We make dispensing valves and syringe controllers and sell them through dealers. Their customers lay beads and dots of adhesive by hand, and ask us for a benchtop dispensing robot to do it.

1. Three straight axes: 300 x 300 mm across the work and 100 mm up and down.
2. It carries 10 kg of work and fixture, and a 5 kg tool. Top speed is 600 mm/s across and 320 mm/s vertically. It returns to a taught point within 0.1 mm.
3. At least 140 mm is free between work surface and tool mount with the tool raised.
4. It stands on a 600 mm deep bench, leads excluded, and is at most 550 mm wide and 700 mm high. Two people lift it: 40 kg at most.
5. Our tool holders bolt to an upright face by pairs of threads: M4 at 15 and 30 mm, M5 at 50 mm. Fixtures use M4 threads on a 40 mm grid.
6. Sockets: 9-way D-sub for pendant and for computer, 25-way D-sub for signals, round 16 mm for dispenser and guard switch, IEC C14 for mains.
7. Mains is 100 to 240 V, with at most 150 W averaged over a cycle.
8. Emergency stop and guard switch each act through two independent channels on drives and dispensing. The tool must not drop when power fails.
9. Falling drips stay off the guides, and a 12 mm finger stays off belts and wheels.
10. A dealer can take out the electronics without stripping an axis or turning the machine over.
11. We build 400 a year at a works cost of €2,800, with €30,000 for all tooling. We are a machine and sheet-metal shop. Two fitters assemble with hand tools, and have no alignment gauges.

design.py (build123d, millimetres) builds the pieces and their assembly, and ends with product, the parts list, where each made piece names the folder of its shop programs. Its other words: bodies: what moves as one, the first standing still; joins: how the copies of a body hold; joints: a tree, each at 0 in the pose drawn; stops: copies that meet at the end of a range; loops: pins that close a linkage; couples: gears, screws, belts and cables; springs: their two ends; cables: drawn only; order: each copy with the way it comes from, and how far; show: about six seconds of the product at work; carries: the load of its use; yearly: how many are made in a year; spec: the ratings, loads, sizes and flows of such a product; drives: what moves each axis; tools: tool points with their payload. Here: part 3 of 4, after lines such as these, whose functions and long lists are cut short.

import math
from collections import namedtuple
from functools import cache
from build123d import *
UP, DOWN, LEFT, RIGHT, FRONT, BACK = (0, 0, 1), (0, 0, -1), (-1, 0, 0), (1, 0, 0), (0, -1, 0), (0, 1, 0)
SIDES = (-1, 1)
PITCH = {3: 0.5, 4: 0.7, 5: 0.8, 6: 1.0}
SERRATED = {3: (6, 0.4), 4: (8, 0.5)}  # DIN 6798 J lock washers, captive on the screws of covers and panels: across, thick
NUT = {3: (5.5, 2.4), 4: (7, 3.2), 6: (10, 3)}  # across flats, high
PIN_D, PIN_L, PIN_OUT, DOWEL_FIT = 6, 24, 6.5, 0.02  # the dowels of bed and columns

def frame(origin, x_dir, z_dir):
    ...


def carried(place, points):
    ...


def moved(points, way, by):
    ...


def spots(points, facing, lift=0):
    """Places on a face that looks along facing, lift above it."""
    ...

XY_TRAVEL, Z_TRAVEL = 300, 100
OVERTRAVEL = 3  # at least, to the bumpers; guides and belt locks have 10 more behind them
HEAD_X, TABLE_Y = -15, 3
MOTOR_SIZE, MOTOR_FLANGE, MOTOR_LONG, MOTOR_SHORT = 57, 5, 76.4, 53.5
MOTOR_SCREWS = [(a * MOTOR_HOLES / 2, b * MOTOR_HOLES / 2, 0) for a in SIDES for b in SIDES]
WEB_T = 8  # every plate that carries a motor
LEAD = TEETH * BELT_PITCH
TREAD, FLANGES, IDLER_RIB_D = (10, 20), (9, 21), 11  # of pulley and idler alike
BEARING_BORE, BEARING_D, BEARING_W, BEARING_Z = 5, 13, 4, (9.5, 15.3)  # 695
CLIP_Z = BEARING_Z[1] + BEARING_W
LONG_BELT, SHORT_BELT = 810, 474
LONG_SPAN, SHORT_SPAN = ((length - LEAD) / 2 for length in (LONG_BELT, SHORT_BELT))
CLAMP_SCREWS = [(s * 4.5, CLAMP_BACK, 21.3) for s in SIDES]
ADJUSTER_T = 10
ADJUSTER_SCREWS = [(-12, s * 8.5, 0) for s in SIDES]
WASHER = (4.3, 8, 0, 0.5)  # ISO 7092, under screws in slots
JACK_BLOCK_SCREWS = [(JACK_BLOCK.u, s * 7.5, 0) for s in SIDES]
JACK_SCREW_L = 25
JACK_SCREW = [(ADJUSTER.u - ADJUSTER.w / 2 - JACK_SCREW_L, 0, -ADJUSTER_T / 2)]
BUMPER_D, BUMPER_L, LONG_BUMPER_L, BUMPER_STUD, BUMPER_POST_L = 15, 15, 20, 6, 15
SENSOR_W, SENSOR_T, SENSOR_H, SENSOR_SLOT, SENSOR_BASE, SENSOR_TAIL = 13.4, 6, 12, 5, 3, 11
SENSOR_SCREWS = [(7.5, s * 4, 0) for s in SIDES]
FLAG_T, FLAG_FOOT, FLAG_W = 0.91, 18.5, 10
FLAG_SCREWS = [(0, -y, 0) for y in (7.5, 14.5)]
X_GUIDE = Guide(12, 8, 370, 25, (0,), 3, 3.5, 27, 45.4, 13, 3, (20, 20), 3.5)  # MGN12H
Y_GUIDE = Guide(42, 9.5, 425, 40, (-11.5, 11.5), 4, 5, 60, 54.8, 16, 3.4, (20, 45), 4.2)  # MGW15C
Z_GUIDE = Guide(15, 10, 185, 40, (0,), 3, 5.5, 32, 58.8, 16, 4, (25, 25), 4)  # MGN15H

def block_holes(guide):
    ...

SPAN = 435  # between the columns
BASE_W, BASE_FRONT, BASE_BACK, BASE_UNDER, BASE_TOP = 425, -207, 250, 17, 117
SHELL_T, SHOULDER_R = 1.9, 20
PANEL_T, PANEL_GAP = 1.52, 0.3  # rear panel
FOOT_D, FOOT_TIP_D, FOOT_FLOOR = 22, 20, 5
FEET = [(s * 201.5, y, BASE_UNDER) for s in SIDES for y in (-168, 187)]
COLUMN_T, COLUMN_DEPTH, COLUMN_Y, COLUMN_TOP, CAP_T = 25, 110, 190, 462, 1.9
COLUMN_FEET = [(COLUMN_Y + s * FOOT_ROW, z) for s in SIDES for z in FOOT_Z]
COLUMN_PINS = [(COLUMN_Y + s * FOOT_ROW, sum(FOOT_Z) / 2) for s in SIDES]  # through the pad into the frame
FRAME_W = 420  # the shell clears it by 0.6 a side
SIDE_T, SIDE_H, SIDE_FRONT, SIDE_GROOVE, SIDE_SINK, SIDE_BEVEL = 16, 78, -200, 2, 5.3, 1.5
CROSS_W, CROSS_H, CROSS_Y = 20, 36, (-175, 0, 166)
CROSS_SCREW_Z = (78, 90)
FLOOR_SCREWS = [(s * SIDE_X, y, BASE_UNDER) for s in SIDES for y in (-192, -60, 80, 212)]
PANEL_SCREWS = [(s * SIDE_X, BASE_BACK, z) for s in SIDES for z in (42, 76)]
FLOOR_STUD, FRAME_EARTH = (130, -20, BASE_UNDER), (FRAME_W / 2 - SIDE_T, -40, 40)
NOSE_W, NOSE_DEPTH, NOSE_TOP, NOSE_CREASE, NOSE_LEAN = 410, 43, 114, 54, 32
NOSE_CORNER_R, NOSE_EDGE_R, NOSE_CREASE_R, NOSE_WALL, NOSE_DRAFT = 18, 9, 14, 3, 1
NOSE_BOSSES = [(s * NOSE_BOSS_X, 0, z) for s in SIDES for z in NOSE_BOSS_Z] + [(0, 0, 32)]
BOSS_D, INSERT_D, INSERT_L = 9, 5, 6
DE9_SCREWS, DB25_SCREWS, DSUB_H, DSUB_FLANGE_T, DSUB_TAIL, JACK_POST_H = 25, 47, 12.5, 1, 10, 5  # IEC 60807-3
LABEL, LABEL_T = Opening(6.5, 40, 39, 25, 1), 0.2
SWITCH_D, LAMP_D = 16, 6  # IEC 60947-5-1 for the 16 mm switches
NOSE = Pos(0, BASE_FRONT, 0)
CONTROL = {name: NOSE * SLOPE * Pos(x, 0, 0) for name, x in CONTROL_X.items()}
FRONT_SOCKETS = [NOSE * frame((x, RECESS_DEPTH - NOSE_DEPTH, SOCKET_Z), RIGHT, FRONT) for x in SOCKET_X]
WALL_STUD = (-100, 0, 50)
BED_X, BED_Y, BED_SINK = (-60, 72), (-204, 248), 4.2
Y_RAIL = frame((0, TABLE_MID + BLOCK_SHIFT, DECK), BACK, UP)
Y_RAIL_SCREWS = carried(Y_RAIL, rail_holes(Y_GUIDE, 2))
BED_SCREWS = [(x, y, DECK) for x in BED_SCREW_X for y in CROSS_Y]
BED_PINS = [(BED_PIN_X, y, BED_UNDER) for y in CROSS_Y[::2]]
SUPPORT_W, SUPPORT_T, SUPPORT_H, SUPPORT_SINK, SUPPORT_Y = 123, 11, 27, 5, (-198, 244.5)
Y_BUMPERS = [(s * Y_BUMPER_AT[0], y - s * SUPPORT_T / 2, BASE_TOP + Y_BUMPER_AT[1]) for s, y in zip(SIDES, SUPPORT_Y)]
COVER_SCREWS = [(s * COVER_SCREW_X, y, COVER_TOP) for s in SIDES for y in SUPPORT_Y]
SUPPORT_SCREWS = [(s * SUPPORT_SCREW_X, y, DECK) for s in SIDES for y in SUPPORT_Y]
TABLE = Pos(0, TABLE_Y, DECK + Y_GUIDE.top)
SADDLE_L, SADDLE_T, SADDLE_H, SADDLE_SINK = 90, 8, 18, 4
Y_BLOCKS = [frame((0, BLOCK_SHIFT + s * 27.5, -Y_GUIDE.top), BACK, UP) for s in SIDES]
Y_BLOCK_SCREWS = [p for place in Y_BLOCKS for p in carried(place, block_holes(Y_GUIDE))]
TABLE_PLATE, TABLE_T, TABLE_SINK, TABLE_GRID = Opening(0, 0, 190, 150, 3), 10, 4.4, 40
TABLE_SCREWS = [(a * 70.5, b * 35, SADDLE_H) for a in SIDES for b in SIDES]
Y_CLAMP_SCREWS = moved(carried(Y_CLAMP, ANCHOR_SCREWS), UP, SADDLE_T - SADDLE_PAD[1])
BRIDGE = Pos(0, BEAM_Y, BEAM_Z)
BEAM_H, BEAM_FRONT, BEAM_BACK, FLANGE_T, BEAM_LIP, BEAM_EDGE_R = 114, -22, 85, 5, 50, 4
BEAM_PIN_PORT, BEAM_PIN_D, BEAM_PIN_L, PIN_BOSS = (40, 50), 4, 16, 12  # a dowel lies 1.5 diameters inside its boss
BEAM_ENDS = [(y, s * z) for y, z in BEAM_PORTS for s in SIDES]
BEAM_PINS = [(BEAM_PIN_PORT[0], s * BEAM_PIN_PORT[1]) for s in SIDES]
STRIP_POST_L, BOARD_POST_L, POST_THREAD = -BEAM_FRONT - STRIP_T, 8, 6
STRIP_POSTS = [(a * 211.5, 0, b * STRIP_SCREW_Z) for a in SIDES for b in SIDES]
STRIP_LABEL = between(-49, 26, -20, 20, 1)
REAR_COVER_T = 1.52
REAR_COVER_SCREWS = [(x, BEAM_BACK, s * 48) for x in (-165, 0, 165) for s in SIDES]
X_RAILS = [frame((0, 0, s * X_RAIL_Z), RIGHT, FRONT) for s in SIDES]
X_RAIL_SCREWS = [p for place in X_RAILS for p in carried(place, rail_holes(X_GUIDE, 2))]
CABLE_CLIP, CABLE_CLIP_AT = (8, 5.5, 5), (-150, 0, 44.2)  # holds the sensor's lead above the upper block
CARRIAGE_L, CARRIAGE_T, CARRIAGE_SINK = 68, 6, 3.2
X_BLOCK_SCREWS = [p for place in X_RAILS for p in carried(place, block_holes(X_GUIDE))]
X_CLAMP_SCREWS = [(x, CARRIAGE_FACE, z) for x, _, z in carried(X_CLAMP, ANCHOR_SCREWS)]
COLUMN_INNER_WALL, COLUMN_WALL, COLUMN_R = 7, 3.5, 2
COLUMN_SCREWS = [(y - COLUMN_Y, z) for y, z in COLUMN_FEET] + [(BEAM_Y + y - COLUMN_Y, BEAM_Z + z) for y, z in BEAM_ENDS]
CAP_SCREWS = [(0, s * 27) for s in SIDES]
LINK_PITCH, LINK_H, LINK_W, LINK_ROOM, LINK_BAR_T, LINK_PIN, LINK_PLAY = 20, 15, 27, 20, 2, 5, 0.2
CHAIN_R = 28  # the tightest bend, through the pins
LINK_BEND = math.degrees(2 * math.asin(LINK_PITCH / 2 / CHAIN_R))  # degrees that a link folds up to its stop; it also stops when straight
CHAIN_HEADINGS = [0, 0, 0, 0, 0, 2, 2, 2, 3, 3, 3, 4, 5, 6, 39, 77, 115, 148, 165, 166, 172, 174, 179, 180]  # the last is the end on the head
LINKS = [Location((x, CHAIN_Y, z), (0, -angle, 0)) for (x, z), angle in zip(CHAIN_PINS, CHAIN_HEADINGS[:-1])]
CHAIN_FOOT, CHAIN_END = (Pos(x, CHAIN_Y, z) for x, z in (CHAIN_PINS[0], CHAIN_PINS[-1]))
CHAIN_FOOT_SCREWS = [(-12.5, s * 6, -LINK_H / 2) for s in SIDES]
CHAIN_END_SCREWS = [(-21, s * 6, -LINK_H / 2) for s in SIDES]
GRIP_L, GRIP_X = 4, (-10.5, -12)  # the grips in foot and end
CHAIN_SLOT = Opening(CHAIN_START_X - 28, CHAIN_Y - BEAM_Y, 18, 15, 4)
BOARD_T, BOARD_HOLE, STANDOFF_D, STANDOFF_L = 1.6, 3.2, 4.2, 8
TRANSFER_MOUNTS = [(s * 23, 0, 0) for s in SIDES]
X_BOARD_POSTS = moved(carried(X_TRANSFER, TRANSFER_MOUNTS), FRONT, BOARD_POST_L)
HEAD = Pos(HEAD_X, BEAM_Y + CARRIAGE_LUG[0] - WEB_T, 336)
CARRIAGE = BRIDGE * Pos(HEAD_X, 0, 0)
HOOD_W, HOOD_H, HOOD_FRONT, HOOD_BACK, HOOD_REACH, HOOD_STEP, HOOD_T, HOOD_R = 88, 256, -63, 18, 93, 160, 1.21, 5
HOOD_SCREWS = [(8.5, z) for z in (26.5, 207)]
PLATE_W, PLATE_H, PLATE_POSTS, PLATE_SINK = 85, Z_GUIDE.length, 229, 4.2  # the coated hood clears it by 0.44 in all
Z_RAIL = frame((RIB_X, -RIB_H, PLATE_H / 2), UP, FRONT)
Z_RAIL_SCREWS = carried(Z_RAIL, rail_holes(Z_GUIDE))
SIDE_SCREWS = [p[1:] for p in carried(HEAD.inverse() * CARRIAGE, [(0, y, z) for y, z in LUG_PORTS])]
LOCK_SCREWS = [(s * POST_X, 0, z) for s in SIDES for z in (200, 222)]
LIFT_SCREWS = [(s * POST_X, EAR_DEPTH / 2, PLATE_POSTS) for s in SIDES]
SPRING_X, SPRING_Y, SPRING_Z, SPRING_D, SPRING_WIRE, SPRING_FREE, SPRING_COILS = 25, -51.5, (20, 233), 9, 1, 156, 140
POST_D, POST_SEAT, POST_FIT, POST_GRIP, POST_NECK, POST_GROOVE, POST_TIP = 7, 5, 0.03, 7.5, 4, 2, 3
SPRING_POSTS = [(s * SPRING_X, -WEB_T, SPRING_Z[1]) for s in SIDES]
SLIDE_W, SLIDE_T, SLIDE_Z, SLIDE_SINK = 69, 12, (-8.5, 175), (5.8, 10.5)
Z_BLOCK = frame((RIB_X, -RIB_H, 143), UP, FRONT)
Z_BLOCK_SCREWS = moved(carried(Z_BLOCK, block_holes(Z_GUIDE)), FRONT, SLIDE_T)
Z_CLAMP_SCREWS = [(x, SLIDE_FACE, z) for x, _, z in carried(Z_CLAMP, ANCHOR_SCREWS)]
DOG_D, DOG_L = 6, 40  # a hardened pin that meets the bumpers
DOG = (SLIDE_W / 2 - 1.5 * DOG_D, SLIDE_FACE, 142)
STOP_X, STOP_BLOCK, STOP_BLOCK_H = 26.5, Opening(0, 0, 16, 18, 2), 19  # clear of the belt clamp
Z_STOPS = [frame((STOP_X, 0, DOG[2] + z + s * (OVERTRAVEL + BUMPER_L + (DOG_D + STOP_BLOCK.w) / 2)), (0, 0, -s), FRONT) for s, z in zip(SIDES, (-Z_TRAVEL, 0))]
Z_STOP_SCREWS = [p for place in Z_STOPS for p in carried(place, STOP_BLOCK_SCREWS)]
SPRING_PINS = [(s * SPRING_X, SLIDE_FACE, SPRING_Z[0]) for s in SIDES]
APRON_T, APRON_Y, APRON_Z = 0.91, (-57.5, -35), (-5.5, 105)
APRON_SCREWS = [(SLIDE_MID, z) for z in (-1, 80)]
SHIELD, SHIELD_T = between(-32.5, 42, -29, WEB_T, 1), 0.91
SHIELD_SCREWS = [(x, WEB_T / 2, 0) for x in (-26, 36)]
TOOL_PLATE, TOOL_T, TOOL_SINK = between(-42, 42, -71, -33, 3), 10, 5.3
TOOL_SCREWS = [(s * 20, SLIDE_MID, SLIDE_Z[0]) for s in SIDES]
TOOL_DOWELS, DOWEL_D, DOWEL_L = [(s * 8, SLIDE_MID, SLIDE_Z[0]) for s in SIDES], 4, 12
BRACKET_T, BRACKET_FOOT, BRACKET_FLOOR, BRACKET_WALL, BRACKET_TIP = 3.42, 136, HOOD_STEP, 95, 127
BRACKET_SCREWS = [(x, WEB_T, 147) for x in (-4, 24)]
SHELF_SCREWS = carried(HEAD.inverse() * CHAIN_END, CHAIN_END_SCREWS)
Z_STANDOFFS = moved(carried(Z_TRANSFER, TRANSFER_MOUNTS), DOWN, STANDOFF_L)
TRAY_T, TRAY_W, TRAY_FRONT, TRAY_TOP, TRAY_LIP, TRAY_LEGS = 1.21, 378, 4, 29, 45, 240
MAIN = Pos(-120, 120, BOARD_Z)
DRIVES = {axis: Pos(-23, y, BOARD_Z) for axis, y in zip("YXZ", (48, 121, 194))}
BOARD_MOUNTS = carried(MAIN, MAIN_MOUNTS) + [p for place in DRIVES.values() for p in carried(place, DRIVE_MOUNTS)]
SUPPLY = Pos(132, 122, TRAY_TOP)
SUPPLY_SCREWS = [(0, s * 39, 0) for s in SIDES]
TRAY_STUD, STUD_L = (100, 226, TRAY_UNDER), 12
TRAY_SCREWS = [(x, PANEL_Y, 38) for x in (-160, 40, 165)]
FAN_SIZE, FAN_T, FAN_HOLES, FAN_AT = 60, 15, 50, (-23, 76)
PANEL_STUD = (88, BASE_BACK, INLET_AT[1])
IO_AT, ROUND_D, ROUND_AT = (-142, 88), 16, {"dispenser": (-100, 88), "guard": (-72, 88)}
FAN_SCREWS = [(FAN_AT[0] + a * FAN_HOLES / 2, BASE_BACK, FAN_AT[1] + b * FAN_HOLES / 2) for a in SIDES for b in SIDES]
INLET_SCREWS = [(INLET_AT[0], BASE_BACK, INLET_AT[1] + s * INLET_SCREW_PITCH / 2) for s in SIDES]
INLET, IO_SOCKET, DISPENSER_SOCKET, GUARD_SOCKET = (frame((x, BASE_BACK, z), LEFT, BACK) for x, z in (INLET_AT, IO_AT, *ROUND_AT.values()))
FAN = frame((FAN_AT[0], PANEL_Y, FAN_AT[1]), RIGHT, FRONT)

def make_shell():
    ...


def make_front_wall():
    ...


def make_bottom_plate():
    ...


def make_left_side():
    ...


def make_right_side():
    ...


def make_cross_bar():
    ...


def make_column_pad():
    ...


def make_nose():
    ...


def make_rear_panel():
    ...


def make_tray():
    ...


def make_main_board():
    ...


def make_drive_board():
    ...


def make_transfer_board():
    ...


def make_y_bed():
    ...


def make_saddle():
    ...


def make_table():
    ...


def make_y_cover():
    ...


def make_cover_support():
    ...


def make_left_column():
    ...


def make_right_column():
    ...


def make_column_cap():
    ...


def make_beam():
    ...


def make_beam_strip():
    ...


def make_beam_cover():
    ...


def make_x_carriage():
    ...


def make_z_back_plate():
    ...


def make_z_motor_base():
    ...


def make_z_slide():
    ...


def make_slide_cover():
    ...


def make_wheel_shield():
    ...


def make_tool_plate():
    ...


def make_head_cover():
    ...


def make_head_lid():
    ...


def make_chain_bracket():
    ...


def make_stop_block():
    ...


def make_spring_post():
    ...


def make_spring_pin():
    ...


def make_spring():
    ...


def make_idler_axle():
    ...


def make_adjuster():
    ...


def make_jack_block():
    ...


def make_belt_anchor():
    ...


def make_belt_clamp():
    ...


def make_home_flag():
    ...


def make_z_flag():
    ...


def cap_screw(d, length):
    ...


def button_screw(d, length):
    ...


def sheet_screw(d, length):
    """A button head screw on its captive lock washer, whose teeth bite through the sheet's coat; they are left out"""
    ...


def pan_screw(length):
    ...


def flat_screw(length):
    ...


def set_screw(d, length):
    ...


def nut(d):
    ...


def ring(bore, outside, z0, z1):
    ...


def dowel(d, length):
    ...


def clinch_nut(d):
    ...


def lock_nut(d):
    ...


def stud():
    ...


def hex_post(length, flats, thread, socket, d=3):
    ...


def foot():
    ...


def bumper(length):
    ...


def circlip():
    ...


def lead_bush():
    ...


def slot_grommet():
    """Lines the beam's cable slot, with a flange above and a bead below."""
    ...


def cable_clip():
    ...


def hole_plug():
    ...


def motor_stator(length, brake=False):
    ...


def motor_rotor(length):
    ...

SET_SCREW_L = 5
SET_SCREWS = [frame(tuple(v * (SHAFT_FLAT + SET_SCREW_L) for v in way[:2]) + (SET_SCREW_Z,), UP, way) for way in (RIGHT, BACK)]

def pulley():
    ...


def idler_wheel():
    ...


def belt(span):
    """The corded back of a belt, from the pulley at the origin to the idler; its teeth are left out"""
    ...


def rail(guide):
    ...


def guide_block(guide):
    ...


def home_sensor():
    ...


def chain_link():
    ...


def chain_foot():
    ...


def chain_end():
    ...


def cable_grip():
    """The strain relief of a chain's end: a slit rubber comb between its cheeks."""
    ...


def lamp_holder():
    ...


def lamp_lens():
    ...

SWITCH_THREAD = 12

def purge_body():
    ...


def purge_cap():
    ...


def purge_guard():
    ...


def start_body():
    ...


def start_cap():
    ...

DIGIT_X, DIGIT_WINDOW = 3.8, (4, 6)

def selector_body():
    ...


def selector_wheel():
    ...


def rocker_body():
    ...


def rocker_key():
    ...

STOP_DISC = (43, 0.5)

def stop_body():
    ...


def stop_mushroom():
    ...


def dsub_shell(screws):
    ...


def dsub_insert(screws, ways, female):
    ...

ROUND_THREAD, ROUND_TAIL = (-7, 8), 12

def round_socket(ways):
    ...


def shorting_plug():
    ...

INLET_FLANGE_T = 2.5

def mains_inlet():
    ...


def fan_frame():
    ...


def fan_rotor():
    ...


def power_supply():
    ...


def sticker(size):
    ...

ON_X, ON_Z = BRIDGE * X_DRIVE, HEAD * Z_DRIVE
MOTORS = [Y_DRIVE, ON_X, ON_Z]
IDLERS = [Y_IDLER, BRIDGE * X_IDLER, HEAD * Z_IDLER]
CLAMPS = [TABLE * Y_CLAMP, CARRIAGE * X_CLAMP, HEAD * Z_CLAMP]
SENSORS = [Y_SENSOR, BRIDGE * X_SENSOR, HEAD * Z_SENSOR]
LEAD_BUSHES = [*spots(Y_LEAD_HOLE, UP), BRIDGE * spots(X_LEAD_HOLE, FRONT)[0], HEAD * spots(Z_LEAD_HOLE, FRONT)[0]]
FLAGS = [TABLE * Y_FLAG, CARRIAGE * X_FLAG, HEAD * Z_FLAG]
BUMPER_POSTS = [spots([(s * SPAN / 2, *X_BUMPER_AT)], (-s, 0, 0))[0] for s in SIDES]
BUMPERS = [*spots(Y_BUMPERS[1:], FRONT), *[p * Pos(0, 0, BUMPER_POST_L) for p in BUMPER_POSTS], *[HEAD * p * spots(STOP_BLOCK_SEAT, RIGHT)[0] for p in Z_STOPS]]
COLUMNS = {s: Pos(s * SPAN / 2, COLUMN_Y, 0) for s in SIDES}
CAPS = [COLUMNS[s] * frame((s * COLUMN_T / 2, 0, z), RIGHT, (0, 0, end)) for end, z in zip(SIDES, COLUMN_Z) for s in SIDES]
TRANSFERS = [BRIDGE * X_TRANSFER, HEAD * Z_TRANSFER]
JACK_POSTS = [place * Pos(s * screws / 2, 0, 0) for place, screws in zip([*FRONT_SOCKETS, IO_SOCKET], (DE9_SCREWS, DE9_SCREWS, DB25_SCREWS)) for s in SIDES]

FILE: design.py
EARTH_STUDS = [*spots([TRAY_STUD], UP), NOSE * spots([WALL_STUD], BACK)[0], *spots([PANEL_STUD], FRONT), *spots([FLOOR_STUD], UP)]
EARTH_SEATS = [*[p * Pos(0, 0, t) for p, t in zip(EARTH_STUDS, (TRAY_T, SHELL_T, PANEL_T, SHELL_T))], *spots([FRAME_EARTH], LEFT)]  # masked from the paint
EARTH_WASHER = (4.3, 8, 0, 0.8)


def on_sides(place, half, points):
    """Places on both side faces, half from the middle, left first."""
    return [place * p for s in SIDES for p in spots([(s * half, y, z) for y, z in points], (s, 0, 0))]


if __name__ == "__main__":
    cross_bar, pad, cap, support, drive_board, transfer_board = make_cross_bar(), make_column_pad(), make_column_cap(), make_cover_support(), make_drive_board(), make_transfer_board()
    idler, axle, clip, adjuster, jack_block, stop_block = idler_wheel(), make_idler_axle(), circlip(), make_adjuster(), make_jack_block(), make_stop_block()
    anchor, clamp, home_flag, spring, spring_post, spring_pin = make_belt_anchor(), make_belt_clamp(), make_home_flag(), make_spring(), make_spring_post(), make_spring_pin()
    stator, rotor, wheel, grub, long_belt = motor_stator(MOTOR_LONG), motor_rotor(MOTOR_LONG), pulley(), set_screw(3, SET_SCREW_L), belt(LONG_SPAN)
    x_rail, x_block, y_block, sensor, stop, link = rail(X_GUIDE), guide_block(X_GUIDE), guide_block(Y_GUIDE), home_sensor(), bumper(BUMPER_L), chain_link()
    rubber_foot, plug, clinch, earth_stud, digit, tool_dowel, pin = foot(), hole_plug(), clinch_nut(4), stud(), selector_wheel(), dowel(DOWEL_D, DOWEL_L), dowel(PIN_D, PIN_L)
    strip_post, board_post, jack_post = hex_post(STRIP_POST_L, 5.5, POST_THREAD, 7), hex_post(BOARD_POST_L, 5.5, POST_THREAD, 6), hex_post(JACK_POST_H, 4.8, 8, 4)
    standoff, switch_nut, bumper_post, bush, grip = ring(3, STANDOFF_D, 0, STANDOFF_L), ring(SWITCH_D, 20, -3.5, 0), hex_post(BUMPER_POST_L, 7, POST_THREAD, 8, 4), lead_bush(), cable_grip()
    assembly = Compound(children=[
        Location() * make_shell(),  # Base shell-1
        NOSE * make_front_wall(),  # Front wall-1
        Location() * make_bottom_plate(),  # Bottom plate-1
        Pos(-FRAME_W / 2, 0, 0) * make_left_side(),  # Left frame side-1
        Pos(FRAME_W / 2, 0, 0) * make_right_side(),  # Right frame side-1
        *[Pos(0, y, 0) * cross_bar for y in CROSS_Y],  # Cross bar
        *[p * cap_screw(5, 20) for p in on_sides(Location(), FRAME_W / 2 - SIDE_SINK, [(y, z) for y in CROSS_Y for z in CROSS_SCREW_Z])],  # Frame screw
        *[p * sheet_screw(4, 10) for p in spots(FLOOR_SCREWS, DOWN)],  # Bottom screw
        *[p * rubber_foot for p in spots(FEET, DOWN)],  # Foot
        *[p * cap_screw(5, 16) for p in spots(FEET, DOWN, FOOT_FLOOR)],  # Foot screw
        NOSE * make_nose(),  # Nose-1
        *[NOSE * p * ring(4, INSERT_D, -INSERT_L, 0) for p in spots(NOSE_BOSSES, BACK)],  # Nose insert
        *[NOSE * p * cap_screw(4, 8) for p in spots(NOSE_BOSSES, BACK, SHELL_T)],  # Nose screw
        NOSE * Pos(0, -NOSE_DEPTH, 0) * sticker(LABEL),  # Warning label-1
        CONTROL["lamp"] * lamp_holder(),  # Power lamp-1
        CONTROL["lamp"] * lamp_lens(),  # Power lamp lens-1
        CONTROL["lamp"] * Pos(0, 0, -NOSE_WALL - NUT[6][1]) * nut(6),  # Lamp nut-1
        CONTROL["purge"] * purge_body(),  # Purge switch-1
        CONTROL["purge"] * purge_cap(),  # Purge button-1
        CONTROL["purge"] * purge_guard(),  # Purge guard-1
        CONTROL["selector"] * selector_body(),  # Program selector-1
        *[CONTROL["selector"] * Pos(s * DIGIT_X, 0, 0) * digit for s in SIDES],  # Selector wheel
        CONTROL["rocker"] * rocker_body(),  # Mode switch-1
        CONTROL["rocker"] * rocker_key(),  # Mode rocker-1
        CONTROL["start"] * start_body(),  # Start switch-1
        CONTROL["start"] * start_cap(),  # Start button-1
        CONTROL["stop"] * ring(SWITCH_D + 0.2, STOP_DISC[0], 0, STOP_DISC[1]),  # Stop disc-1
        CONTROL["stop"] * stop_body(),  # Stop switch-1
        CONTROL["stop"] * stop_mushroom(),  # Stop mushroom-1
        *[CONTROL[name] * Pos(0, 0, -NOSE_WALL) * switch_nut for name in ("purge", "start", "stop")],  # Switch nut
        FRONT_SOCKETS[0] * dsub_shell(DE9_SCREWS),  # Pendant socket-1
        FRONT_SOCKETS[0] * dsub_insert(DE9_SCREWS, 9, True),  # Pendant socket insert-1
        FRONT_SOCKETS[1] * dsub_shell(DE9_SCREWS),  # Serial socket-1
        FRONT_SOCKETS[1] * dsub_insert(DE9_SCREWS, 9, False),  # Serial socket insert-1
        *[p * Pos(0, 0, DSUB_FLANGE_T) * jack_post for p in JACK_POSTS],  # Jack post
        *[p * Location((0, 0, -wall - NUT[3][1]), (0, 0, 30)) * nut(3) for p, wall in zip(JACK_POSTS, [NOSE_WALL] * 4 + [PANEL_T] * 2)],  # Jack nut
        Location() * make_y_bed(),  # Y bed-1
        *[p * cap_screw(4, 12) for p in spots(BED_SCREWS, UP, -BED_SINK)],  # Bed screw
        *[p * pin for p in spots(BED_PINS, UP, PIN_OUT - PIN_L)],  # Bed dowel
        Y_RAIL * rail(Y_GUIDE),  # Y rail-1
        *[p * cap_screw(4, 12) for p in spots(Y_RAIL_SCREWS, UP, Y_GUIDE.seat)],  # Y rail screw
        *[TABLE * p * y_block for p in Y_BLOCKS],  # Y block
        TABLE * make_saddle(),  # Saddle-1
        *[TABLE * p * cap_screw(4, 8) for p in spots(Y_BLOCK_SCREWS, UP, SADDLE_T - SADDLE_SINK)],  # Saddle screw
        *[TABLE * p * cap_screw(3, 12) for p in spots(Y_CLAMP_SCREWS, UP, -SADDLE_SINK)],  # Y clamp screw
        TABLE * make_table(),  # Table-1
        *[TABLE * p * cap_screw(4, 16) for p in spots(TABLE_SCREWS, UP, TABLE_T - TABLE_SINK)],  # Table screw
        *[frame((0, y, BASE_TOP), (s, 0, 0), UP) * support for s, y in zip(SIDES, SUPPORT_Y)],  # Cover support
        *[p * cap_screw(4, 30) for p in spots(SUPPORT_SCREWS, UP, SHELL_T + SUPPORT_H - SUPPORT_SINK)],  # Support screw
        Location() * make_y_cover(),  # Y cover-1
        *[p * flat_screw(8) for p in spots(COVER_SCREWS, UP)],  # Y cover screw
        *[COLUMNS[s] * frame((0, 0, 0), (-s, 0, 0), UP) * pad for s in SIDES],  # Column pad
        *[p * pin for p in on_sides(Location(), SPAN / 2 + PIN_OUT - PIN_L, COLUMN_PINS)],  # Column dowel
        COLUMNS[-1] * make_left_column(),  # Left column-1
        COLUMNS[1] * make_right_column(),  # Right column-1
        *[p * cap_screw(6, 25) for p in on_sides(Location(), SPAN / 2 + COLUMN_INNER_WALL, COLUMN_FEET)],  # Column screw
        *[p * cap_screw(6, 20) for p in on_sides(BRIDGE, SPAN / 2 + COLUMN_INNER_WALL, BEAM_ENDS)],  # Beam screw
        *[p * dowel(BEAM_PIN_D, BEAM_PIN_L) for p in on_sides(BRIDGE, SPAN / 2 + PIN_OUT - BEAM_PIN_L, BEAM_PINS)],  # Beam dowel
        *[p * plug for p in on_sides(Pos(0, COLUMN_Y, 0), SPAN / 2 + COLUMN_T, COLUMN_SCREWS)],  # Hole plug
        *[p * cap for p in CAPS],  # Column cap
        *[p * Pos(x, y, CAP_T) * flat_screw(8) for p in CAPS for x, y in CAP_SCREWS],  # Cap screw
        BRIDGE * make_beam(),  # Beam-1
        *[BRIDGE * p * x_rail for p in X_RAILS],  # X rail
        *[BRIDGE * p * cap_screw(3, 10) for p in spots(X_RAIL_SCREWS, FRONT, X_GUIDE.seat)],  # X rail screw
        *[BRIDGE * p * strip_post for p in spots(STRIP_POSTS, FRONT)],  # Strip post
        BRIDGE * make_beam_strip(),  # Beam strip-1
        *[BRIDGE * p * pan_screw(6) for p in spots(STRIP_POSTS, FRONT, -BEAM_FRONT)],  # Strip screw
        BRIDGE * Pos(0, BEAM_FRONT, 0) * sticker(STRIP_LABEL),  # Strip label-1
        BRIDGE * make_beam_cover(),  # Beam cover-1
        *[BRIDGE * p * sheet_screw(3, 8) for p in spots(REAR_COVER_SCREWS, BACK, REAR_COVER_T)],  # Beam cover screw
        *[BRIDGE * p * board_post for p in spots(X_BOARD_POSTS, BACK)],  # Board post
        *[CARRIAGE * p * x_block for p in X_RAILS],  # X block
        CARRIAGE * make_x_carriage(),  # X carriage-1
        *[CARRIAGE * p * cap_screw(3, 6) for p in spots(X_BLOCK_SCREWS, FRONT, CARRIAGE_T - CARRIAGE_SINK)],  # Carriage screw
        *[CARRIAGE * p * flat_screw(12) for p in spots(X_CLAMP_SCREWS, FRONT)],  # X clamp screw
        HEAD * make_z_back_plate(),  # Z back plate-1
        *[p * cap_screw(4, 16) for p in on_sides(HEAD, PLATE_W / 2 - PLATE_SINK, SIDE_SCREWS)],  # Module screw
        HEAD * Z_RAIL * rail(Z_GUIDE),  # Z rail-1
        *[HEAD * p * cap_screw(3, 12) for p in spots(Z_RAIL_SCREWS, FRONT, Z_GUIDE.seat)],  # Z rail screw
        HEAD * make_z_motor_base(),  # Z motor base-1
        *[HEAD * p * ring(*WASHER) for p in spots(LOCK_SCREWS, FRONT, WEB_T)],  # Lock washer
        *[HEAD * p * cap_screw(4, 16) for p in spots(LOCK_SCREWS, FRONT, WEB_T + WASHER[3])],  # Lock screw
        *[HEAD * p * cap_screw(4, 16) for p in spots(LIFT_SCREWS, UP, 16)],  # Lift screw
        *[HEAD * p * spring_post for p in spots(SPRING_POSTS, FRONT)],  # Spring post
        HEAD * Z_BLOCK * guide_block(Z_GUIDE),  # Z block-1
        HEAD * make_z_slide(),  # Z slide-1
        *[HEAD * p * cap_screw(3, 10) for p in spots(Z_BLOCK_SCREWS, FRONT, -SLIDE_SINK[0])],  # Slide screw
        *[HEAD * p * cap_screw(3, 20) for p in spots(Z_CLAMP_SCREWS, FRONT, -SLIDE_SINK[1])],  # Z clamp screw
        HEAD * spots([DOG], BACK, 0.5)[0] * dowel(DOG_D, DOG_L),  # Stop dog-1
        *[HEAD * p * spring_pin for p in spots(SPRING_PINS, FRONT)],  # Spring pin
        *[HEAD * Pos(s * SPRING_X, SPRING_Y, SPRING_Z[0] + POST_D / 2) * spring for s in SIDES],  # Balance spring
        HEAD * make_slide_cover(),  # Slide cover-1
        *[p * sheet_screw(3, 6) for p in on_sides(HEAD, SLIDE_W / 2 + APRON_T, APRON_SCREWS)],  # Slide cover screw
        HEAD * make_wheel_shield(),  # Wheel shield-1
        *[HEAD * p * sheet_screw(3, 6) for p in spots(SHIELD_SCREWS, DOWN, SHIELD_T)],  # Shield screw
        HEAD * make_tool_plate(),  # Tool plate-1
        *[HEAD * p * tool_dowel for p in spots(TOOL_DOWELS, UP, -DOWEL_L / 2)],  # Tool dowel
        *[HEAD * p * cap_screw(5, 16) for p in spots(TOOL_SCREWS, DOWN, TOOL_T - TOOL_SINK)],  # Tool plate screw
        HEAD * make_head_cover(),  # Head cover-1
        HEAD * make_head_lid(),  # Head lid-1
        *[p * sheet_screw(3, 6) for p in on_sides(HEAD, HOOD_W / 2, HOOD_SCREWS)],  # Head cover screw
        HEAD * make_chain_bracket(),  # Chain bracket-1
        *[HEAD * p * cap_screw(4, 10) for p in spots(BRACKET_SCREWS, BACK, BRACKET_T)],  # Bracket screw
        *[HEAD * p * standoff for p in spots(Z_STANDOFFS, UP)],  # Head standoff
        *[p * transfer_board for p in TRANSFERS],  # Transfer board
        *[place * p * pan_screw(6) for place in TRANSFERS for p in spots(TRANSFER_MOUNTS, UP, BOARD_T)],  # Transfer board screw
        CHAIN_FOOT * chain_foot(),  # Chain foot-1
        *[p * link for p in LINKS],  # Chain link
        CHAIN_END * chain_end(),  # Chain end-1
        *[p * Pos(x, 0, 0) * grip for p, x in zip((CHAIN_FOOT, CHAIN_END), GRIP_X)],  # Cable grip
        BRIDGE * Pos(CHAIN_SLOT.u, CHAIN_SLOT.v, BEAM_H / 2) * slot_grommet(),  # Slot grommet-1
        *[HEAD * p * clinch_nut(3) for p in spots(SHELF_SCREWS, DOWN, BRACKET_T)],  # Shelf nut

        *[CHAIN_FOOT * p * button_screw(3, 6) for p in spots(CHAIN_FOOT_SCREWS, UP, LINK_BAR_T)],  # Chain screw
        *[CHAIN_END * p * button_screw(3, 8) for p in spots(CHAIN_END_SCREWS, UP, LINK_BAR_T)],  # Shelf screw
        *[p * stator for p in MOTORS[:2]],  # Long motor
        *[p * rotor for p in MOTORS[:2]],  # Long rotor
        ON_Z * motor_stator(MOTOR_SHORT, brake=True),  # Short motor-1
        ON_Z * motor_rotor(MOTOR_SHORT),  # Short rotor-1
        *[place * p * cap_screw(4, 12) for place in MOTORS for p in spots(MOTOR_SCREWS, DOWN, MOTOR_FLANGE)],  # Motor screw
        *[p * wheel for p in MOTORS],  # Drive pulley
        *[place * p * grub for place in MOTORS for p in SET_SCREWS],  # Set screw
        *[p * long_belt for p in MOTORS[:2]],  # Long belt
        ON_Z * belt(SHORT_SPAN),  # Short belt-1
        *[p * idler for p in IDLERS],  # Idler
        *[p * axle for p in IDLERS],  # Idler axle
        *[p * Pos(0, 0, CLIP_Z) * clip for p in IDLERS],  # Circlip
        *[p * Pos(0, 0, z) * ring(BEARING_BORE, 7.6, 0, BEARING_W) for p in IDLERS for z in BEARING_Z],  # Inner ring
        *[p * Pos(0, 0, z) * ring(8.1, BEARING_D, 0, BEARING_W) for p in IDLERS for z in BEARING_Z],  # Outer ring
        *[p * adjuster for p in IDLERS[:2]],  # Belt adjuster
        *[place * p * ring(*WASHER) for place in IDLERS[:2] for p in spots(ADJUSTER_SCREWS, DOWN, ADJUSTER_T)],  # Adjuster washer
        *[place * p * cap_screw(4, 16) for place in IDLERS[:2] for p in spots(ADJUSTER_SCREWS, DOWN, ADJUSTER_T + WASHER[3])],  # Adjuster screw
        *[p * jack_block for p in IDLERS[:2]],  # Jack block
        *[place * p * cap_screw(3, 16) for place in IDLERS[:2] for p in spots(JACK_BLOCK_SCREWS, DOWN, ADJUSTER_T)],  # Jack block screw
        *[place * p * cap_screw(4, JACK_SCREW_L) for place in IDLERS[:2] for p in spots(JACK_SCREW, LEFT)],  # Tension screw
        *[p * anchor for p in CLAMPS],  # Belt anchor
        *[p * clamp for p in CLAMPS],  # Belt clamp
        *[place * p * flat_screw(12) for place in CLAMPS for p in spots(CLAMP_SCREWS, BACK)],  # Belt screw
        *[p * sensor for p in SENSORS],  # Home sensor
        *[place * p * button_screw(3, 8) for place in SENSORS for p in spots(SENSOR_SCREWS, UP, SENSOR_BASE)],  # Sensor screw
        *[p * home_flag for p in FLAGS[:2]],  # Home flag
        FLAGS[2] * make_z_flag(),  # Z flag-1
        *[place * p * button_screw(3, 6) for place in FLAGS for p in spots(FLAG_SCREWS, UP, FLAG_T)],  # Flag screw
        *[p * stop for p in BUMPERS],  # Bumper
        spots(Y_BUMPERS[:1], BACK)[0] * bumper(LONG_BUMPER_L),  # Long bumper-1
        *[p * bumper_post for p in BUMPER_POSTS],  # Bumper post
        *[HEAD * p * stop_block for p in Z_STOPS],  # Stop block
        *[HEAD * p * cap_screw(4, 25) for p in spots(Z_STOP_SCREWS, FRONT, STOP_BLOCK_H)],  # Stop block screw
        *[p * bush for p in LEAD_BUSHES],  # Lead bush
        BRIDGE * frame(CABLE_CLIP_AT, RIGHT, FRONT) * cable_clip(),  # Cable clip-1
        Location() * make_tray(),  # Controller tray-1
        *[p * standoff for p in spots(BOARD_MOUNTS, UP, -STANDOFF_L)],  # Tray standoff
        *[p * clinch for p in spots(TRAY_SCREWS, FRONT, TRAY_T)],  # Tray nut
        *[p * earth_stud for p in EARTH_STUDS],  # Earth stud
        *[p * ring(*EARTH_WASHER) for p in EARTH_SEATS],  # Earth washer
        *[p * Pos(0, 0, EARTH_WASHER[3]) * nut(4) for p in EARTH_SEATS[:-1]],  # Earth nut
        EARTH_SEATS[-1] * Pos(0, 0, EARTH_WASHER[3]) * button_screw(4, 10),  # Earth screw-1
        MAIN * make_main_board(),  # Main board-1
        *[p * drive_board for p in DRIVES.values()],  # Drive board
        *[p * pan_screw(6) for p in spots(BOARD_MOUNTS, UP, BOARD_T)],  # Board screw
        SUPPLY * power_supply(),  # Power supply-1
        *[SUPPLY * p * sheet_screw(3, 6) for p in spots(SUPPLY_SCREWS, DOWN, TRAY_T)],  # Supply screw
        Location() * make_rear_panel(),  # Rear panel-1
        *[p * sheet_screw(4, 10) for p in spots(PANEL_SCREWS, BACK)],  # Rear panel screw
        *[p * sheet_screw(4, 8) for p in spots(TRAY_SCREWS, BACK, PANEL_T)],  # Tray screw
        INLET * mains_inlet(),  # Mains inlet-1
        *[p * pan_screw(10) for p in spots(INLET_SCREWS, BACK, INLET_FLANGE_T)],  # Inlet screw
        *[p * lock_nut(3) for p in spots(INLET_SCREWS, FRONT, PANEL_T)],  # Inlet nut
        FAN * fan_frame(),  # Fan-1
        FAN * fan_rotor(),  # Fan rotor-1
        *[p * button_screw(4, 22) for p in spots(FAN_SCREWS, BACK)],  # Fan screw
        *[p * lock_nut(4) for p in spots(FAN_SCREWS, FRONT, PANEL_T + FAN_T)],  # Fan nut
        IO_SOCKET * dsub_shell(DB25_SCREWS),  # IO socket-1
        IO_SOCKET * dsub_insert(DB25_SCREWS, 25, True),  # IO socket insert-1
        DISPENSER_SOCKET * round_socket(3),  # Dispenser socket-1
        GUARD_SOCKET * round_socket(7),  # Guard socket-1
        GUARD_SOCKET * shorting_plug(),  # Shorting plug-1
        *[p * Pos(0, 0, -PANEL_T) * switch_nut for p in (DISPENSER_SOCKET, GUARD_SOCKET)],  # Socket nut
    ])


# ================================================================ product


def copies(name, count, first=1):
    return [f"{name}-{k}" for k in range(first, first + count)]


def made(folder, material, finish):
    return {"folder": folder, "material": material, "finish": finish}


def bought(name, material, finish, grams=None, **more):
    return {"bought": name, "material": material, "finish": finish, **({"grams": grams} if grams else {}), **more}


def thread(male, d, pitch, start, end):
    return {"male": male, "d": d, "pitch": pitch, "from": list(start), "to": list(end)}


def axial(male, d, pitch, z0, z1):
    return thread(male, d, pitch, (0, 0, z0), (0, 0, z1))


def block_threads(guide):
    return [thread(False, guide.m, PITCH[guide.m], p, moved([p], DOWN, guide.thread)[0]) for p in block_holes(guide)]


BAR, PROFILE, ALU_SHEET, STEEL, STAINLESS, TURNED = "aluminium 6061-T6", "aluminium 6063-T6", "aluminium 5052-H32", "steel DC01", "stainless steel 304", "stainless steel 303"
PLATE_STEEL, SHAFT_STEEL = "mild steel S235", "alloy steel 42CrMo4"
WHITE, SILVER, ZINC, BLACK = "#f4f5f7 paint", "aluminium", "zinc steel", "black plastic"
LONG_MOTOR = "three-phase stepper motor NEMA 23, 57 x 76.4, 1.2 deg, 1.5 N m, 5.8 A"
SHORT_MOTOR = "three-phase stepper motor NEMA 23, 57 x 83.5, 1.2 deg, 0.9 N m, 5.6 A, with spring-applied brake 1 N m, 24 V 6 W"
CHAIN = f"energy chain, 10 x 20 inside, pitch {LINK_PITCH}, R{CHAIN_R}"
FLEX_CORE = "continuous-flex single core for energy chains, 0.75 mm2, TPE, bend radius 10 d in motion"
FLEX_SIGNAL = "continuous-flex cable for energy chains, 5 x 0.14 mm2, PUR, bend radius 7.5 d in motion"
LAMP, PURGE, START = "LED indicator 24 V 10 mA in a chrome holder", "push button 16 mm with guard, 1 NO, 30 V 1 A", "push button 16 mm, 1 NO, 30 V 1 A"
SELECTOR, ROCKER, STOP = "two-digit BCD push-wheel switch 28 V 0.1 A", "rocker switch 250 V 6 A", "emergency stop switch 16 mm, 2 NC, 30 V 2 A"
FAN_UNIT, DE9_FEMALE, DE9_MALE, DB25 = "fan 60 x 15, 24 V 1.5 W", "D-sub socket DE-9 female", "D-sub socket DE-9 male", "D-sub socket DB-25 female"
SWITCH_THREADS = [axial(True, SWITCH_D, 1, 0, -SWITCH_THREAD)]
FLAT_SCREWS = {8: ["Y cover screw", "Cap screw"], 12: ["Belt screw", "X clamp screw"]}
SHEET_SCREWS = {(3, 6): ["Slide cover screw", "Head cover screw", "Supply screw", "Shield screw"], (3, 8): ["Beam cover screw"], (4, 8): ["Tray screw"], (4, 10): ["Bottom screw", "Rear panel screw"]}
STANDARD_PARTS = {
    "ISO4762 M3x6": ["Carriage screw"],
    "ISO4762 M3x10": ["X rail screw", "Slide screw"],
    "ISO4762 M3x12": ["Y clamp screw", "Z rail screw"],
    "ISO4762 M3x16": ["Jack block screw"],
    "ISO4762 M3x20": ["Z clamp screw"],
    "ISO4762 M4x8": ["Nose screw", "Saddle screw"],
    "ISO4762 M4x10": ["Bracket screw"],
    "ISO4762 M4x12": ["Bed screw", "Y rail screw", "Motor screw"],
    "ISO4762 M4x16": ["Table screw", "Module screw", "Lock screw", "Lift screw", "Adjuster screw"],
    "ISO4762 M4x25": ["Tension screw", "Stop block screw"],
    "ISO4762 M4x30": ["Support screw"],
    "ISO4762 M5x16": ["Foot screw", "Tool plate screw"],
    "ISO4762 M5x20": ["Frame screw"],
    "ISO4762 M6x20": ["Beam screw"],
    "ISO4762 M6x25": ["Column screw"],
    "ISO7380 M3x6": ["Chain screw", "Flag screw"],
    "ISO7380 M3x8": ["Sensor screw", "Shelf screw"],
    "ISO7380 M4x10": ["Earth screw"],
    "ISO7380 M4x22": ["Fan screw"],
    "ISO7045 M3x6": ["Strip screw", "Transfer board screw", "Board screw"],
    "ISO7045 M3x10": ["Inlet screw"],
    "ISO4026 M3x5": ["Set screw"],
    "ISO4032 M3": ["Jack nut"],
    "ISO4032 M4": ["Earth nut"],
    "ISO10511 M3": ["Inlet nut"],
    "ISO10511 M4": ["Fan nut"],
    "ISO4035 M6x0.75": ["Lamp nut"],
    "ISO2338 4x12": ["Tool dowel"],
    "ISO2338 4x16": ["Beam dowel"],
    "ISO2338 6x24": ["Bed dowel", "Column dowel"],
    "INSERT M4x6": ["Nose insert"],
    "CLINCH M3": ["Shelf nut"],
    "CLINCH M4": ["Tray nut"],
    "STANDOFF M3x8": ["Tray standoff", "Head standoff"],
    "STUD M4x12": ["Earth stud"],
    "BEARING 695": ["Inner ring", "Outer ring"],
}
PIECES = {
    "Base shell": made("base_shell", STEEL, WHITE),
    "Front wall": made("front_wall", STEEL, WHITE),
    "Bottom plate": made("bottom_plate", STEEL, WHITE),
    "Left frame side": made("left_frame_side", BAR, SILVER),
    "Right frame side": made("right_frame_side", BAR, SILVER),
    "Cross bar": made("cross_bar", BAR, SILVER),
    "Column pad": made("column_pad", BAR, WHITE),
    "Nose": made("nose", "ABS", "#f4f5f7 plastic"),
    "Rear panel": made("rear_panel", STEEL, WHITE),
    "Controller tray": made("controller_tray", "galvanised steel DX51D", ZINC),
    "Main board": made("main_board", "FR4", "green"),
    "Drive board": made("drive_board", "FR4", "green"),
    "Transfer board": made("transfer_board", "FR4", "green"),
    "Y bed": made("y_bed", PROFILE, SILVER),
    "Saddle": made("saddle", PROFILE, SILVER),
    "Table": made("table", BAR, SILVER),
    "Y cover": made("y_cover", STEEL, WHITE),
    "Cover support": made("cover_support", BAR, SILVER),
    "Left column": made("left_column", PROFILE, SILVER),
    "Right column": made("right_column", PROFILE, SILVER),
    "Column cap": made("column_cap", ALU_SHEET, SILVER),
    "Beam": made("beam", PROFILE, SILVER),
    "Beam strip": made("beam_strip", PROFILE, SILVER),
    "Beam cover": made("beam_cover", ALU_SHEET, SILVER),
    "X carriage": made("x_carriage", BAR, SILVER),
    "Z back plate": made("z_back_plate", PROFILE, SILVER),
    "Z motor base": made("z_motor_base", BAR, SILVER),
    "Z slide": made("z_slide", BAR, SILVER),
    "Slide cover": made("slide_cover", STAINLESS, "stainless steel"),
    "Wheel shield": made("wheel_shield", STAINLESS, "stainless steel"),
    "Tool plate": made("tool_plate", BAR, SILVER),
    "Head cover": made("head_cover", STEEL, WHITE),
    "Head lid": made("head_lid", STEEL, WHITE),
    "Chain bracket": made("chain_bracket", PLATE_STEEL, WHITE),
    "Spring post": made("spring_post", TURNED, "stainless steel"),
    "Spring pin": made("spring_pin", TURNED, "stainless steel"),
    "Balance spring": made("balance_spring", "spring steel", "blackened steel"),
    "Idler axle": made("idler_axle", SHAFT_STEEL, "blackened steel"),
    "Stop block": made("stop_block", BAR, SILVER),
    "Belt adjuster": made("belt_adjuster", BAR, SILVER),
    "Jack block": made("jack_block", BAR, SILVER),
    "Belt anchor": made("belt_anchor", BAR, SILVER),
    "Belt clamp": made("belt_clamp", BAR, SILVER),
    "Home flag": made("home_flag", STAINLESS, "stainless steel"),
    "Z flag": made("z_flag", STAINLESS, "stainless steel"),
    **{name: {"bought": size} for size, names in STANDARD_PARTS.items() for name in names},
    "Earth washer": bought("serrated lock washer DIN 6798 A4.3", "spring steel", ZINC),
    **{name: bought(f"countersunk cross-head screw ISO 7046 M3x{length}", STAINLESS, "steel", threads=[axial(True, 3, 0.5, -1.3, -length)])
       for length, names in FLAT_SCREWS.items() for name in names},
    **{name: bought(f"button head socket screw M{d}x{length} with captive serrated lock washer DIN 6798 J", "steel", "blackened steel", threads=[axial(True, d, PITCH[d], 0, SERRATED[d][1] - length)])
       for (d, length), names in SHEET_SCREWS.items() for name in names},
    "Long motor": bought(LONG_MOTOR, "steel", "black paint", 860),
    "Long rotor": bought(LONG_MOTOR, "steel", "steel", 240),
    "Short motor": bought(SHORT_MOTOR, "steel", "black paint", 950),
    "Short rotor": bought(SHORT_MOTOR, "steel", "steel", 150),
    "Drive pulley": bought("timing pulley 3GT, 20 teeth, bore 8, for a 9 mm belt", "aluminium", SILVER, threads=[
        thread(False, 3, 0.5, *carried(p, [(0, 0, 0.5), (0, 0, 0.5 - SET_SCREW_L)])) for p in SET_SCREWS]),
    "Idler": bought("toothed idler pulley 3GT, 20 teeth, bored for two bearings 695, for a 9 mm belt", "aluminium", SILVER),
    "Long belt": bought(f"timing belt {LONG_BELT}-3GT-9, steel cord", "rubber", "black rubber", 22),
    "Short belt": bought(f"timing belt {SHORT_BELT}-3GT-9, steel cord", "rubber", "black rubber", 13),
    "X rail": bought("linear ball guide rail MGN12 x 370", "bearing steel 100Cr6", "steel", 240),
    "X block": bought("linear ball guide block MGN12H", "bearing steel 100Cr6", "steel", 54, threads=block_threads(X_GUIDE)),
    "Y rail": bought("linear ball guide rail MGW15 x 425", "bearing steel 100Cr6", "steel", 1215),
    "Y block": bought("linear ball guide block MGW15C", "bearing steel 100Cr6", "steel", 143, threads=block_threads(Y_GUIDE)),
    "Z rail": bought("linear ball guide rail MGN15 x 185", "bearing steel 100Cr6", "steel", 196),
    "Z block": bought("linear ball guide block MGN15H", "bearing steel 100Cr6", "steel", 92, threads=block_threads(Z_GUIDE)),
    "Home sensor": bought("slotted photo sensor 24 V 15 mA, NPN, slot 5", "PBT-GF30", BLACK, 3),
    **{name: bought(f"buffer {BUMPER_D} x {length}, 80 Shore A, with a steel stud M4 x {BUMPER_STUD}", "rubber", "black rubber", threads=[axial(True, 4, 0.7, 0, -BUMPER_STUD)])
       for name, length in (("Bumper", BUMPER_L), ("Long bumper", LONG_BUMPER_L))},
    "Bumper post": bought("hexagon spacer M4 x 15, male-female", "steel", ZINC, threads=[axial(True, 4, 0.7, 0, -POST_THREAD), axial(False, 4, 0.7, BUMPER_POST_L, BUMPER_POST_L - 8)]),
    "Stop dog": bought(f"hardened dowel pin ISO 8734 {DOG_D} m6 x {DOG_L}", "bearing steel 100Cr6", "steel"),
    "Circlip": bought("circlip DIN 471 5 x 0.6", "spring steel", "blackened steel", flexible=True),
    **{name: bought("washer ISO 7092 M4", "steel", ZINC) for name in ("Adjuster washer", "Lock washer")},
    "Lead bush": bought("slit flanged cable bush for a 10 mm hole, 8 long", "PA6", BLACK),
    "Slot grommet": bought("oblong grommet for 18 x 15 in a 5 mm wall", "rubber", "black rubber"),
    "Cable clip": bought("adhesive cable clip for 2.5 mm", "PA6", BLACK),
    "Cable grip": bought(CHAIN, "rubber", "black rubber"),
    "Foot": bought("rubber foot 22 x 17 with steel washer", "rubber", "black rubber"),
    "Hole plug": bought("snap-in hole plug for 11 mm", "PA6", BLACK),
    "Strip post": bought("hexagon spacer M3 x 20, male-female", "brass", "nickel", threads=[axial(True, 3, 0.5, 0, -POST_THREAD), axial(False, 3, 0.5, STRIP_POST_L, STRIP_POST_L - 7)]),
    "Board post": bought("hexagon spacer M3 x 8, male-female", "brass", "brass", threads=[axial(True, 3, 0.5, 0, -POST_THREAD), axial(False, 3, 0.5, BOARD_POST_L, BOARD_POST_L - 6)]),
    "Jack post": bought("D-sub jack post M3 x 8", "brass", "nickel", threads=[axial(True, 3, 0.5, 0, -8)]),
    "Chain foot": bought(CHAIN, "PA6", BLACK),
    "Chain link": bought(CHAIN, "PA6", BLACK),
    "Chain end": bought(CHAIN, "PA6", BLACK),
    "Warning label": bought("adhesive warning label 39 x 25", "PVC", "#e8d61c plastic"),
    "Strip label": bought("adhesive warning label 75 x 40", "PVC", "#ececea plastic"),
    "Power lamp": bought(LAMP, "brass", "chrome", threads=[axial(True, LAMP_D, 0.75, 0, -9)]),
    "Power lamp lens": bought(LAMP, "PC", "#283028 plastic"),
    "Purge switch": bought(PURGE, "PA6", BLACK, threads=SWITCH_THREADS),
    "Purge button": bought(PURGE, "PC", "#e8681c plastic"),
    "Purge guard": bought(PURGE, "PC", "clear"),
    "Program selector": bought(SELECTOR, "PC", BLACK),
    "Selector wheel": bought(SELECTOR, "PC", "#55585c plastic"),
    "Mode switch": bought(ROCKER, "PA6", BLACK),
    "Mode rocker": bought(ROCKER, "PC", "#a81c28 plastic"),
    "Start switch": bought(START, "PA6", BLACK, threads=SWITCH_THREADS),
    "Start button": bought(START, "PC", "#28d078 plastic"),
    "Stop switch": bought(STOP, "PA6", BLACK, threads=SWITCH_THREADS),
    "Stop mushroom": bought(STOP, "PA6", "#b4182c plastic"),
    "Stop disc": bought("emergency stop legend disc 43 for 16 mm", "PA6", "#ecc21c plastic"),
    "Switch nut": bought("ring nut M16x1", "PA6", BLACK, threads=[axial(False, SWITCH_D, 1, 0, -3.5)]),
    "Socket nut": bought("ring nut M16x1", "brass", "nickel", threads=[axial(False, ROUND_D, 1, 0, -3.5)]),
    "Pendant socket": bought(DE9_FEMALE, "steel", "nickel", 6),
    "Pendant socket insert": bought(DE9_FEMALE, "PBT-GF30", "#4878b0 plastic"),
    "Serial socket": bought(DE9_MALE, "steel", "nickel", 6),
    "Serial socket insert": bought(DE9_MALE, "PBT-GF30", BLACK),
    "IO socket": bought(DB25, "steel", "nickel", 12),
    "IO socket insert": bought(DB25, "PBT-GF30", BLACK),
    "Dispenser socket": bought("round panel socket GX16, 3 pins", "zinc", "nickel", 10, threads=[axial(True, ROUND_D, 1, 0, ROUND_THREAD[0])]),
    "Guard socket": bought("round panel socket GX16, 7 pins", "zinc", "nickel", 10, threads=[axial(True, ROUND_D, 1, 0, ROUND_THREAD[0]), axial(True, ROUND_D, 1, 2, ROUND_THREAD[1])]),
    "Shorting plug": bought("shorting plug GX16, 7 pins", "zinc", "nickel", 14, threads=[axial(False, ROUND_D, 1, 2.5, ROUND_THREAD[1])]),
    "Mains inlet": bought("IEC C14 inlet with two-pole switch and fuse T4 A, 250 V", "PA6 V0", BLACK, 35),
    "Power supply": bought("enclosed power supply 85-264 V AC to 24 V 8.4 A, 200 W", "aluminium", SILVER, 480, threads=[
        thread(False, 3, 0.5, p, moved([p], UP, 6)[0]) for p in SUPPLY_SCREWS]),
    "Fan": bought(FAN_UNIT, "PBT-GF30", BLACK, 28),
    "Fan rotor": bought(FAN_UNIT, "PBT-GF30", BLACK, 12),
}

# ---------------------------------------------------------------- motion

AXES = "yxz"  # the order in which shared pieces are numbered
STATORS, ROTORS, BELTS = ([f"Long {part}-1", f"Long {part}-2", f"Short {part}-1"] for part in ("motor", "rotor", "belt"))
FLAG_COPIES = ["Home flag-1", "Home flag-2", "Z flag-1"]
BUMPER_COPIES = [["Long bumper-1", "Bumper-1"], copies("Bumper", 2, 2), copies("Bumper", 2, 4)]
FIRST_LOOSE = 2  # the links before it never leave the beam
LOOSE_LINKS = range(FIRST_LOOSE, len(LINKS))


def of_axis(k, name, each=1):
    return copies(name, each, k * each + 1)


def belt_lock(k):
    return [*of_axis(k, "Belt anchor"), *of_axis(k, "Belt clamp"), *of_axis(k, "Belt screw", 2), *copies(f"{AXES[k].upper()} clamp screw", 2), FLAG_COPIES[k], *of_axis(k, "Flag screw", 2)]


BODIES = {
    "frame": [],
    "table": ["Saddle-1", "Table-1", *copies("Y block", 2), *copies("Saddle screw", 8), *copies("Table screw", 4), *belt_lock(0)],
    "head": [
        "X carriage-1", *copies("X block", 2), *copies("Carriage screw", 8), *belt_lock(1), "Z back plate-1", *copies("Module screw", 4),
        "Z rail-1", *copies("Z rail screw", len(Z_RAIL_SCREWS)), "Z motor base-1", *copies("Lock washer", 4), *copies("Lock screw", 4), *copies("Lift screw", 2), *copies("Spring post", 2),
        STATORS[2], *of_axis(2, "Motor screw", 4), BELTS[2], "Idler axle-3", "Circlip-3", *of_axis(2, "Inner ring", 2), *copies("Balance spring", 2),
        "Home sensor-3", *of_axis(2, "Sensor screw", 2), "Lead bush-3", *copies("Stop block", 2), *copies("Stop block screw", 4), *BUMPER_COPIES[2],
        "Wheel shield-1", *copies("Shield screw", 2),
        "Head cover-1", "Head lid-1", *copies("Head cover screw", 4), "Chain bracket-1", *copies("Bracket screw", 2), *copies("Head standoff", 2),
        "Transfer board-2", *copies("Transfer board screw", 2, 3), "Chain end-1", "Cable grip-2", *copies("Shelf screw", 2), *copies("Shelf nut", 2),
    ],
    "slide": ["Z slide-1", "Z block-1", *copies("Slide screw", 4), *belt_lock(2), "Stop dog-1", *copies("Spring pin", 2), "Slide cover-1",
              *copies("Slide cover screw", 4), "Tool plate-1", *copies("Tool dowel", 2), *copies("Tool plate screw", 2)],
    **{f"{axis} rotor": [ROTORS[k], *of_axis(k, "Drive pulley"), *of_axis(k, "Set screw", 2)] for k, axis in enumerate(AXES)},
    **{f"{axis} idler": [*of_axis(k, "Idler"), *of_axis(k, "Outer ring", 2)] for k, axis in enumerate(AXES)},
    **{f"link {k + 1}": [f"Chain link-{k + 1}"] for k in LOOSE_LINKS},
}
RANGES = {  # from bumper to bumper; the controller keeps to 300, 300 and 100
    "y": [y - s * (length + SADDLE_L / 2) - TABLE_Y for s, (_, y, _), length in zip(SIDES, Y_BUMPERS, (LONG_BUMPER_L, BUMPER_L))],
    "x": [s * ((SPAN - CARRIAGE_L) / 2 - BUMPER_POST_L - BUMPER_L) - HEAD_X for s in SIDES],
    "z": [-Z_TRAVEL - OVERTRAVEL, OVERTRAVEL],
}


def at(place, point=(0, 0, 0)):
    return list(carried(place, [point])[0])


def way(place, direction=UP):
    return [round(b - a, 4) for a, b in zip(at(place), at(place, direction))]


def link_body(k):
    return "frame" if k < FIRST_LOOSE else f"link {k + 1}"


def link_fold(headings, k):
    return headings[k] - headings[k - 1]


JOINTS = [
    {"name": "y", "type": "slide", "on": "frame", "moves": "table", "at": at(TABLE, (0, 0, -Y_GUIDE.top / 2)), "axis": BACK, "range": RANGES["y"]},
    {"name": "x", "type": "slide", "on": "frame", "moves": "head", "at": at(CARRIAGE, (0, -X_GUIDE.top / 2, 0)), "axis": RIGHT, "range": RANGES["x"]},
    {"name": "z", "type": "slide", "on": "head", "moves": "slide", "at": at(HEAD * Z_BLOCK, (0, 0, Z_GUIDE.top / 2)), "axis": UP, "range": RANGES["z"]},
    *[{"name": f"{axis} {part}", "type": "hinge", "on": "head" if axis == "z" else "frame", "moves": f"{axis} {part}", "at": at(places[k], (0, 0, z)), "axis": way(places[k])}
      for k, axis in enumerate(AXES) for part, places, z in (("rotor", MOTORS, 0), ("idler", IDLERS, sum(TREAD) / 2))],
    *[{"name": f"chain {k + 1}", "type": "hinge", "on": link_body(k - 1), "moves": link_body(k), "at": at(LINKS[k]), "axis": FRONT, "limp": True,
       "range": [-link_fold(CHAIN_HEADINGS, k), LINK_BEND - link_fold(CHAIN_HEADINGS, k)]} for k in LOOSE_LINKS],
]
COUPLES = [
    *[{"follows": f"{axis} rotor", "drive": axis, "ratio": sense * 360 / LEAD, "between": [f"Drive pulley-{k + 1}", f"Belt clamp-{k + 1}"], "belt": BELTS[k]}
      for k, (axis, sense) in enumerate(zip(AXES, (-1, 1, 1)))],
    *[{"follows": f"{axis} idler", "drive": f"{axis} rotor", "between": [f"Idler-{k + 1}", f"Drive pulley-{k + 1}"], "belt": BELTS[k]} for k, axis in enumerate(AXES)],
]
STOPS = [{"joint": axis, "at": RANGES[axis][end], "between": [striker, BUMPER_COPIES[k][end]]}
         for k, (axis, striker) in enumerate(zip(AXES, ("Saddle-1", "X carriage-1", "Stop dog-1"))) for end in (0, 1)]
# Set screws, bumper studs and all screws in the drives and on moving parts are set with medium thread locker
JOINS = [
    ["Front wall-1", "Base shell-1", "weld"],  # TIG stitches from inside
    ["Head lid-1", "Head cover-1", "weld"],  # TIG, ground flush
    ["Warning label-1", "Nose-1", "glue"],
    ["Strip label-1", "Beam strip-1", "glue"],
    ["Cable clip-1", "Beam-1", "glue"],
    ["Program selector-1", "Nose-1", "snap"],
    ["Mode switch-1", "Nose-1", "snap"],
    ["Slot grommet-1", "Beam-1", "snap"],
    *[[name, f"{side} column-1", "snap"] for k, side in enumerate(("Left", "Right")) for name in of_axis(k, "Hole plug", len(COLUMN_SCREWS))],
    *[[name, "Nose-1", "press"] for name in copies("Nose insert", len(NOSE_BOSSES))],  # knurled and melted in
    # Studs, standoffs and nuts in sheet are self-clinching, and hold by their serrations
    *[[f"Earth stud-{k + 1}", sheet, "press"] for k, sheet in enumerate(("Controller tray-1", "Front wall-1", "Rear panel-1", "Bottom plate-1"))],
    *[[name, "Controller tray-1", "press"] for name in copies("Tray standoff", len(BOARD_MOUNTS)) + copies("Tray nut", len(TRAY_SCREWS))],
    *[[name, "Chain bracket-1", "press"] for name in copies("Head standoff", 2) + copies("Shelf nut", 2)],
    *[[f"Lead bush-{k + 1}", plate, "press"] for k, plate in enumerate(("Y bed-1", "Beam-1", "Z back plate-1"))],  # they hold by fine ribs
    # The bearings sit lightly, k5 and K7: shoulder, rib and circlip locate them
    *[[name, f"{seat}-{k + 1}", "press"] for k in range(3) for part, seat in (("Inner ring", "Idler axle"), ("Outer ring", "Idler")) for name in of_axis(k, part, 2)],
    *[[f"Idler axle-{k + 1}", seat, "press"] for k, seat in enumerate(("Belt adjuster-1", "Belt adjuster-2", "Z back plate-1"))],
    *[[name, f"{side} frame side-1", "press"] for k, side in enumerate(("Left", "Right")) for name in of_axis(k, "Column dowel", 2)],
    *[[name, "Beam-1", "press"] for name in copies("Beam dowel", 4)],
    ["Bed dowel-1", "Cross bar-1", "press"],
    ["Bed dowel-2", "Cross bar-3", "press"],
    *[[name, "Z motor base-1", "press"] for name in copies("Spring post", 2)],
    *[[name, "Z slide-1", "press"] for name in ["Stop dog-1", *copies("Spring pin", 2), *copies("Tool dowel", 2)]],
]
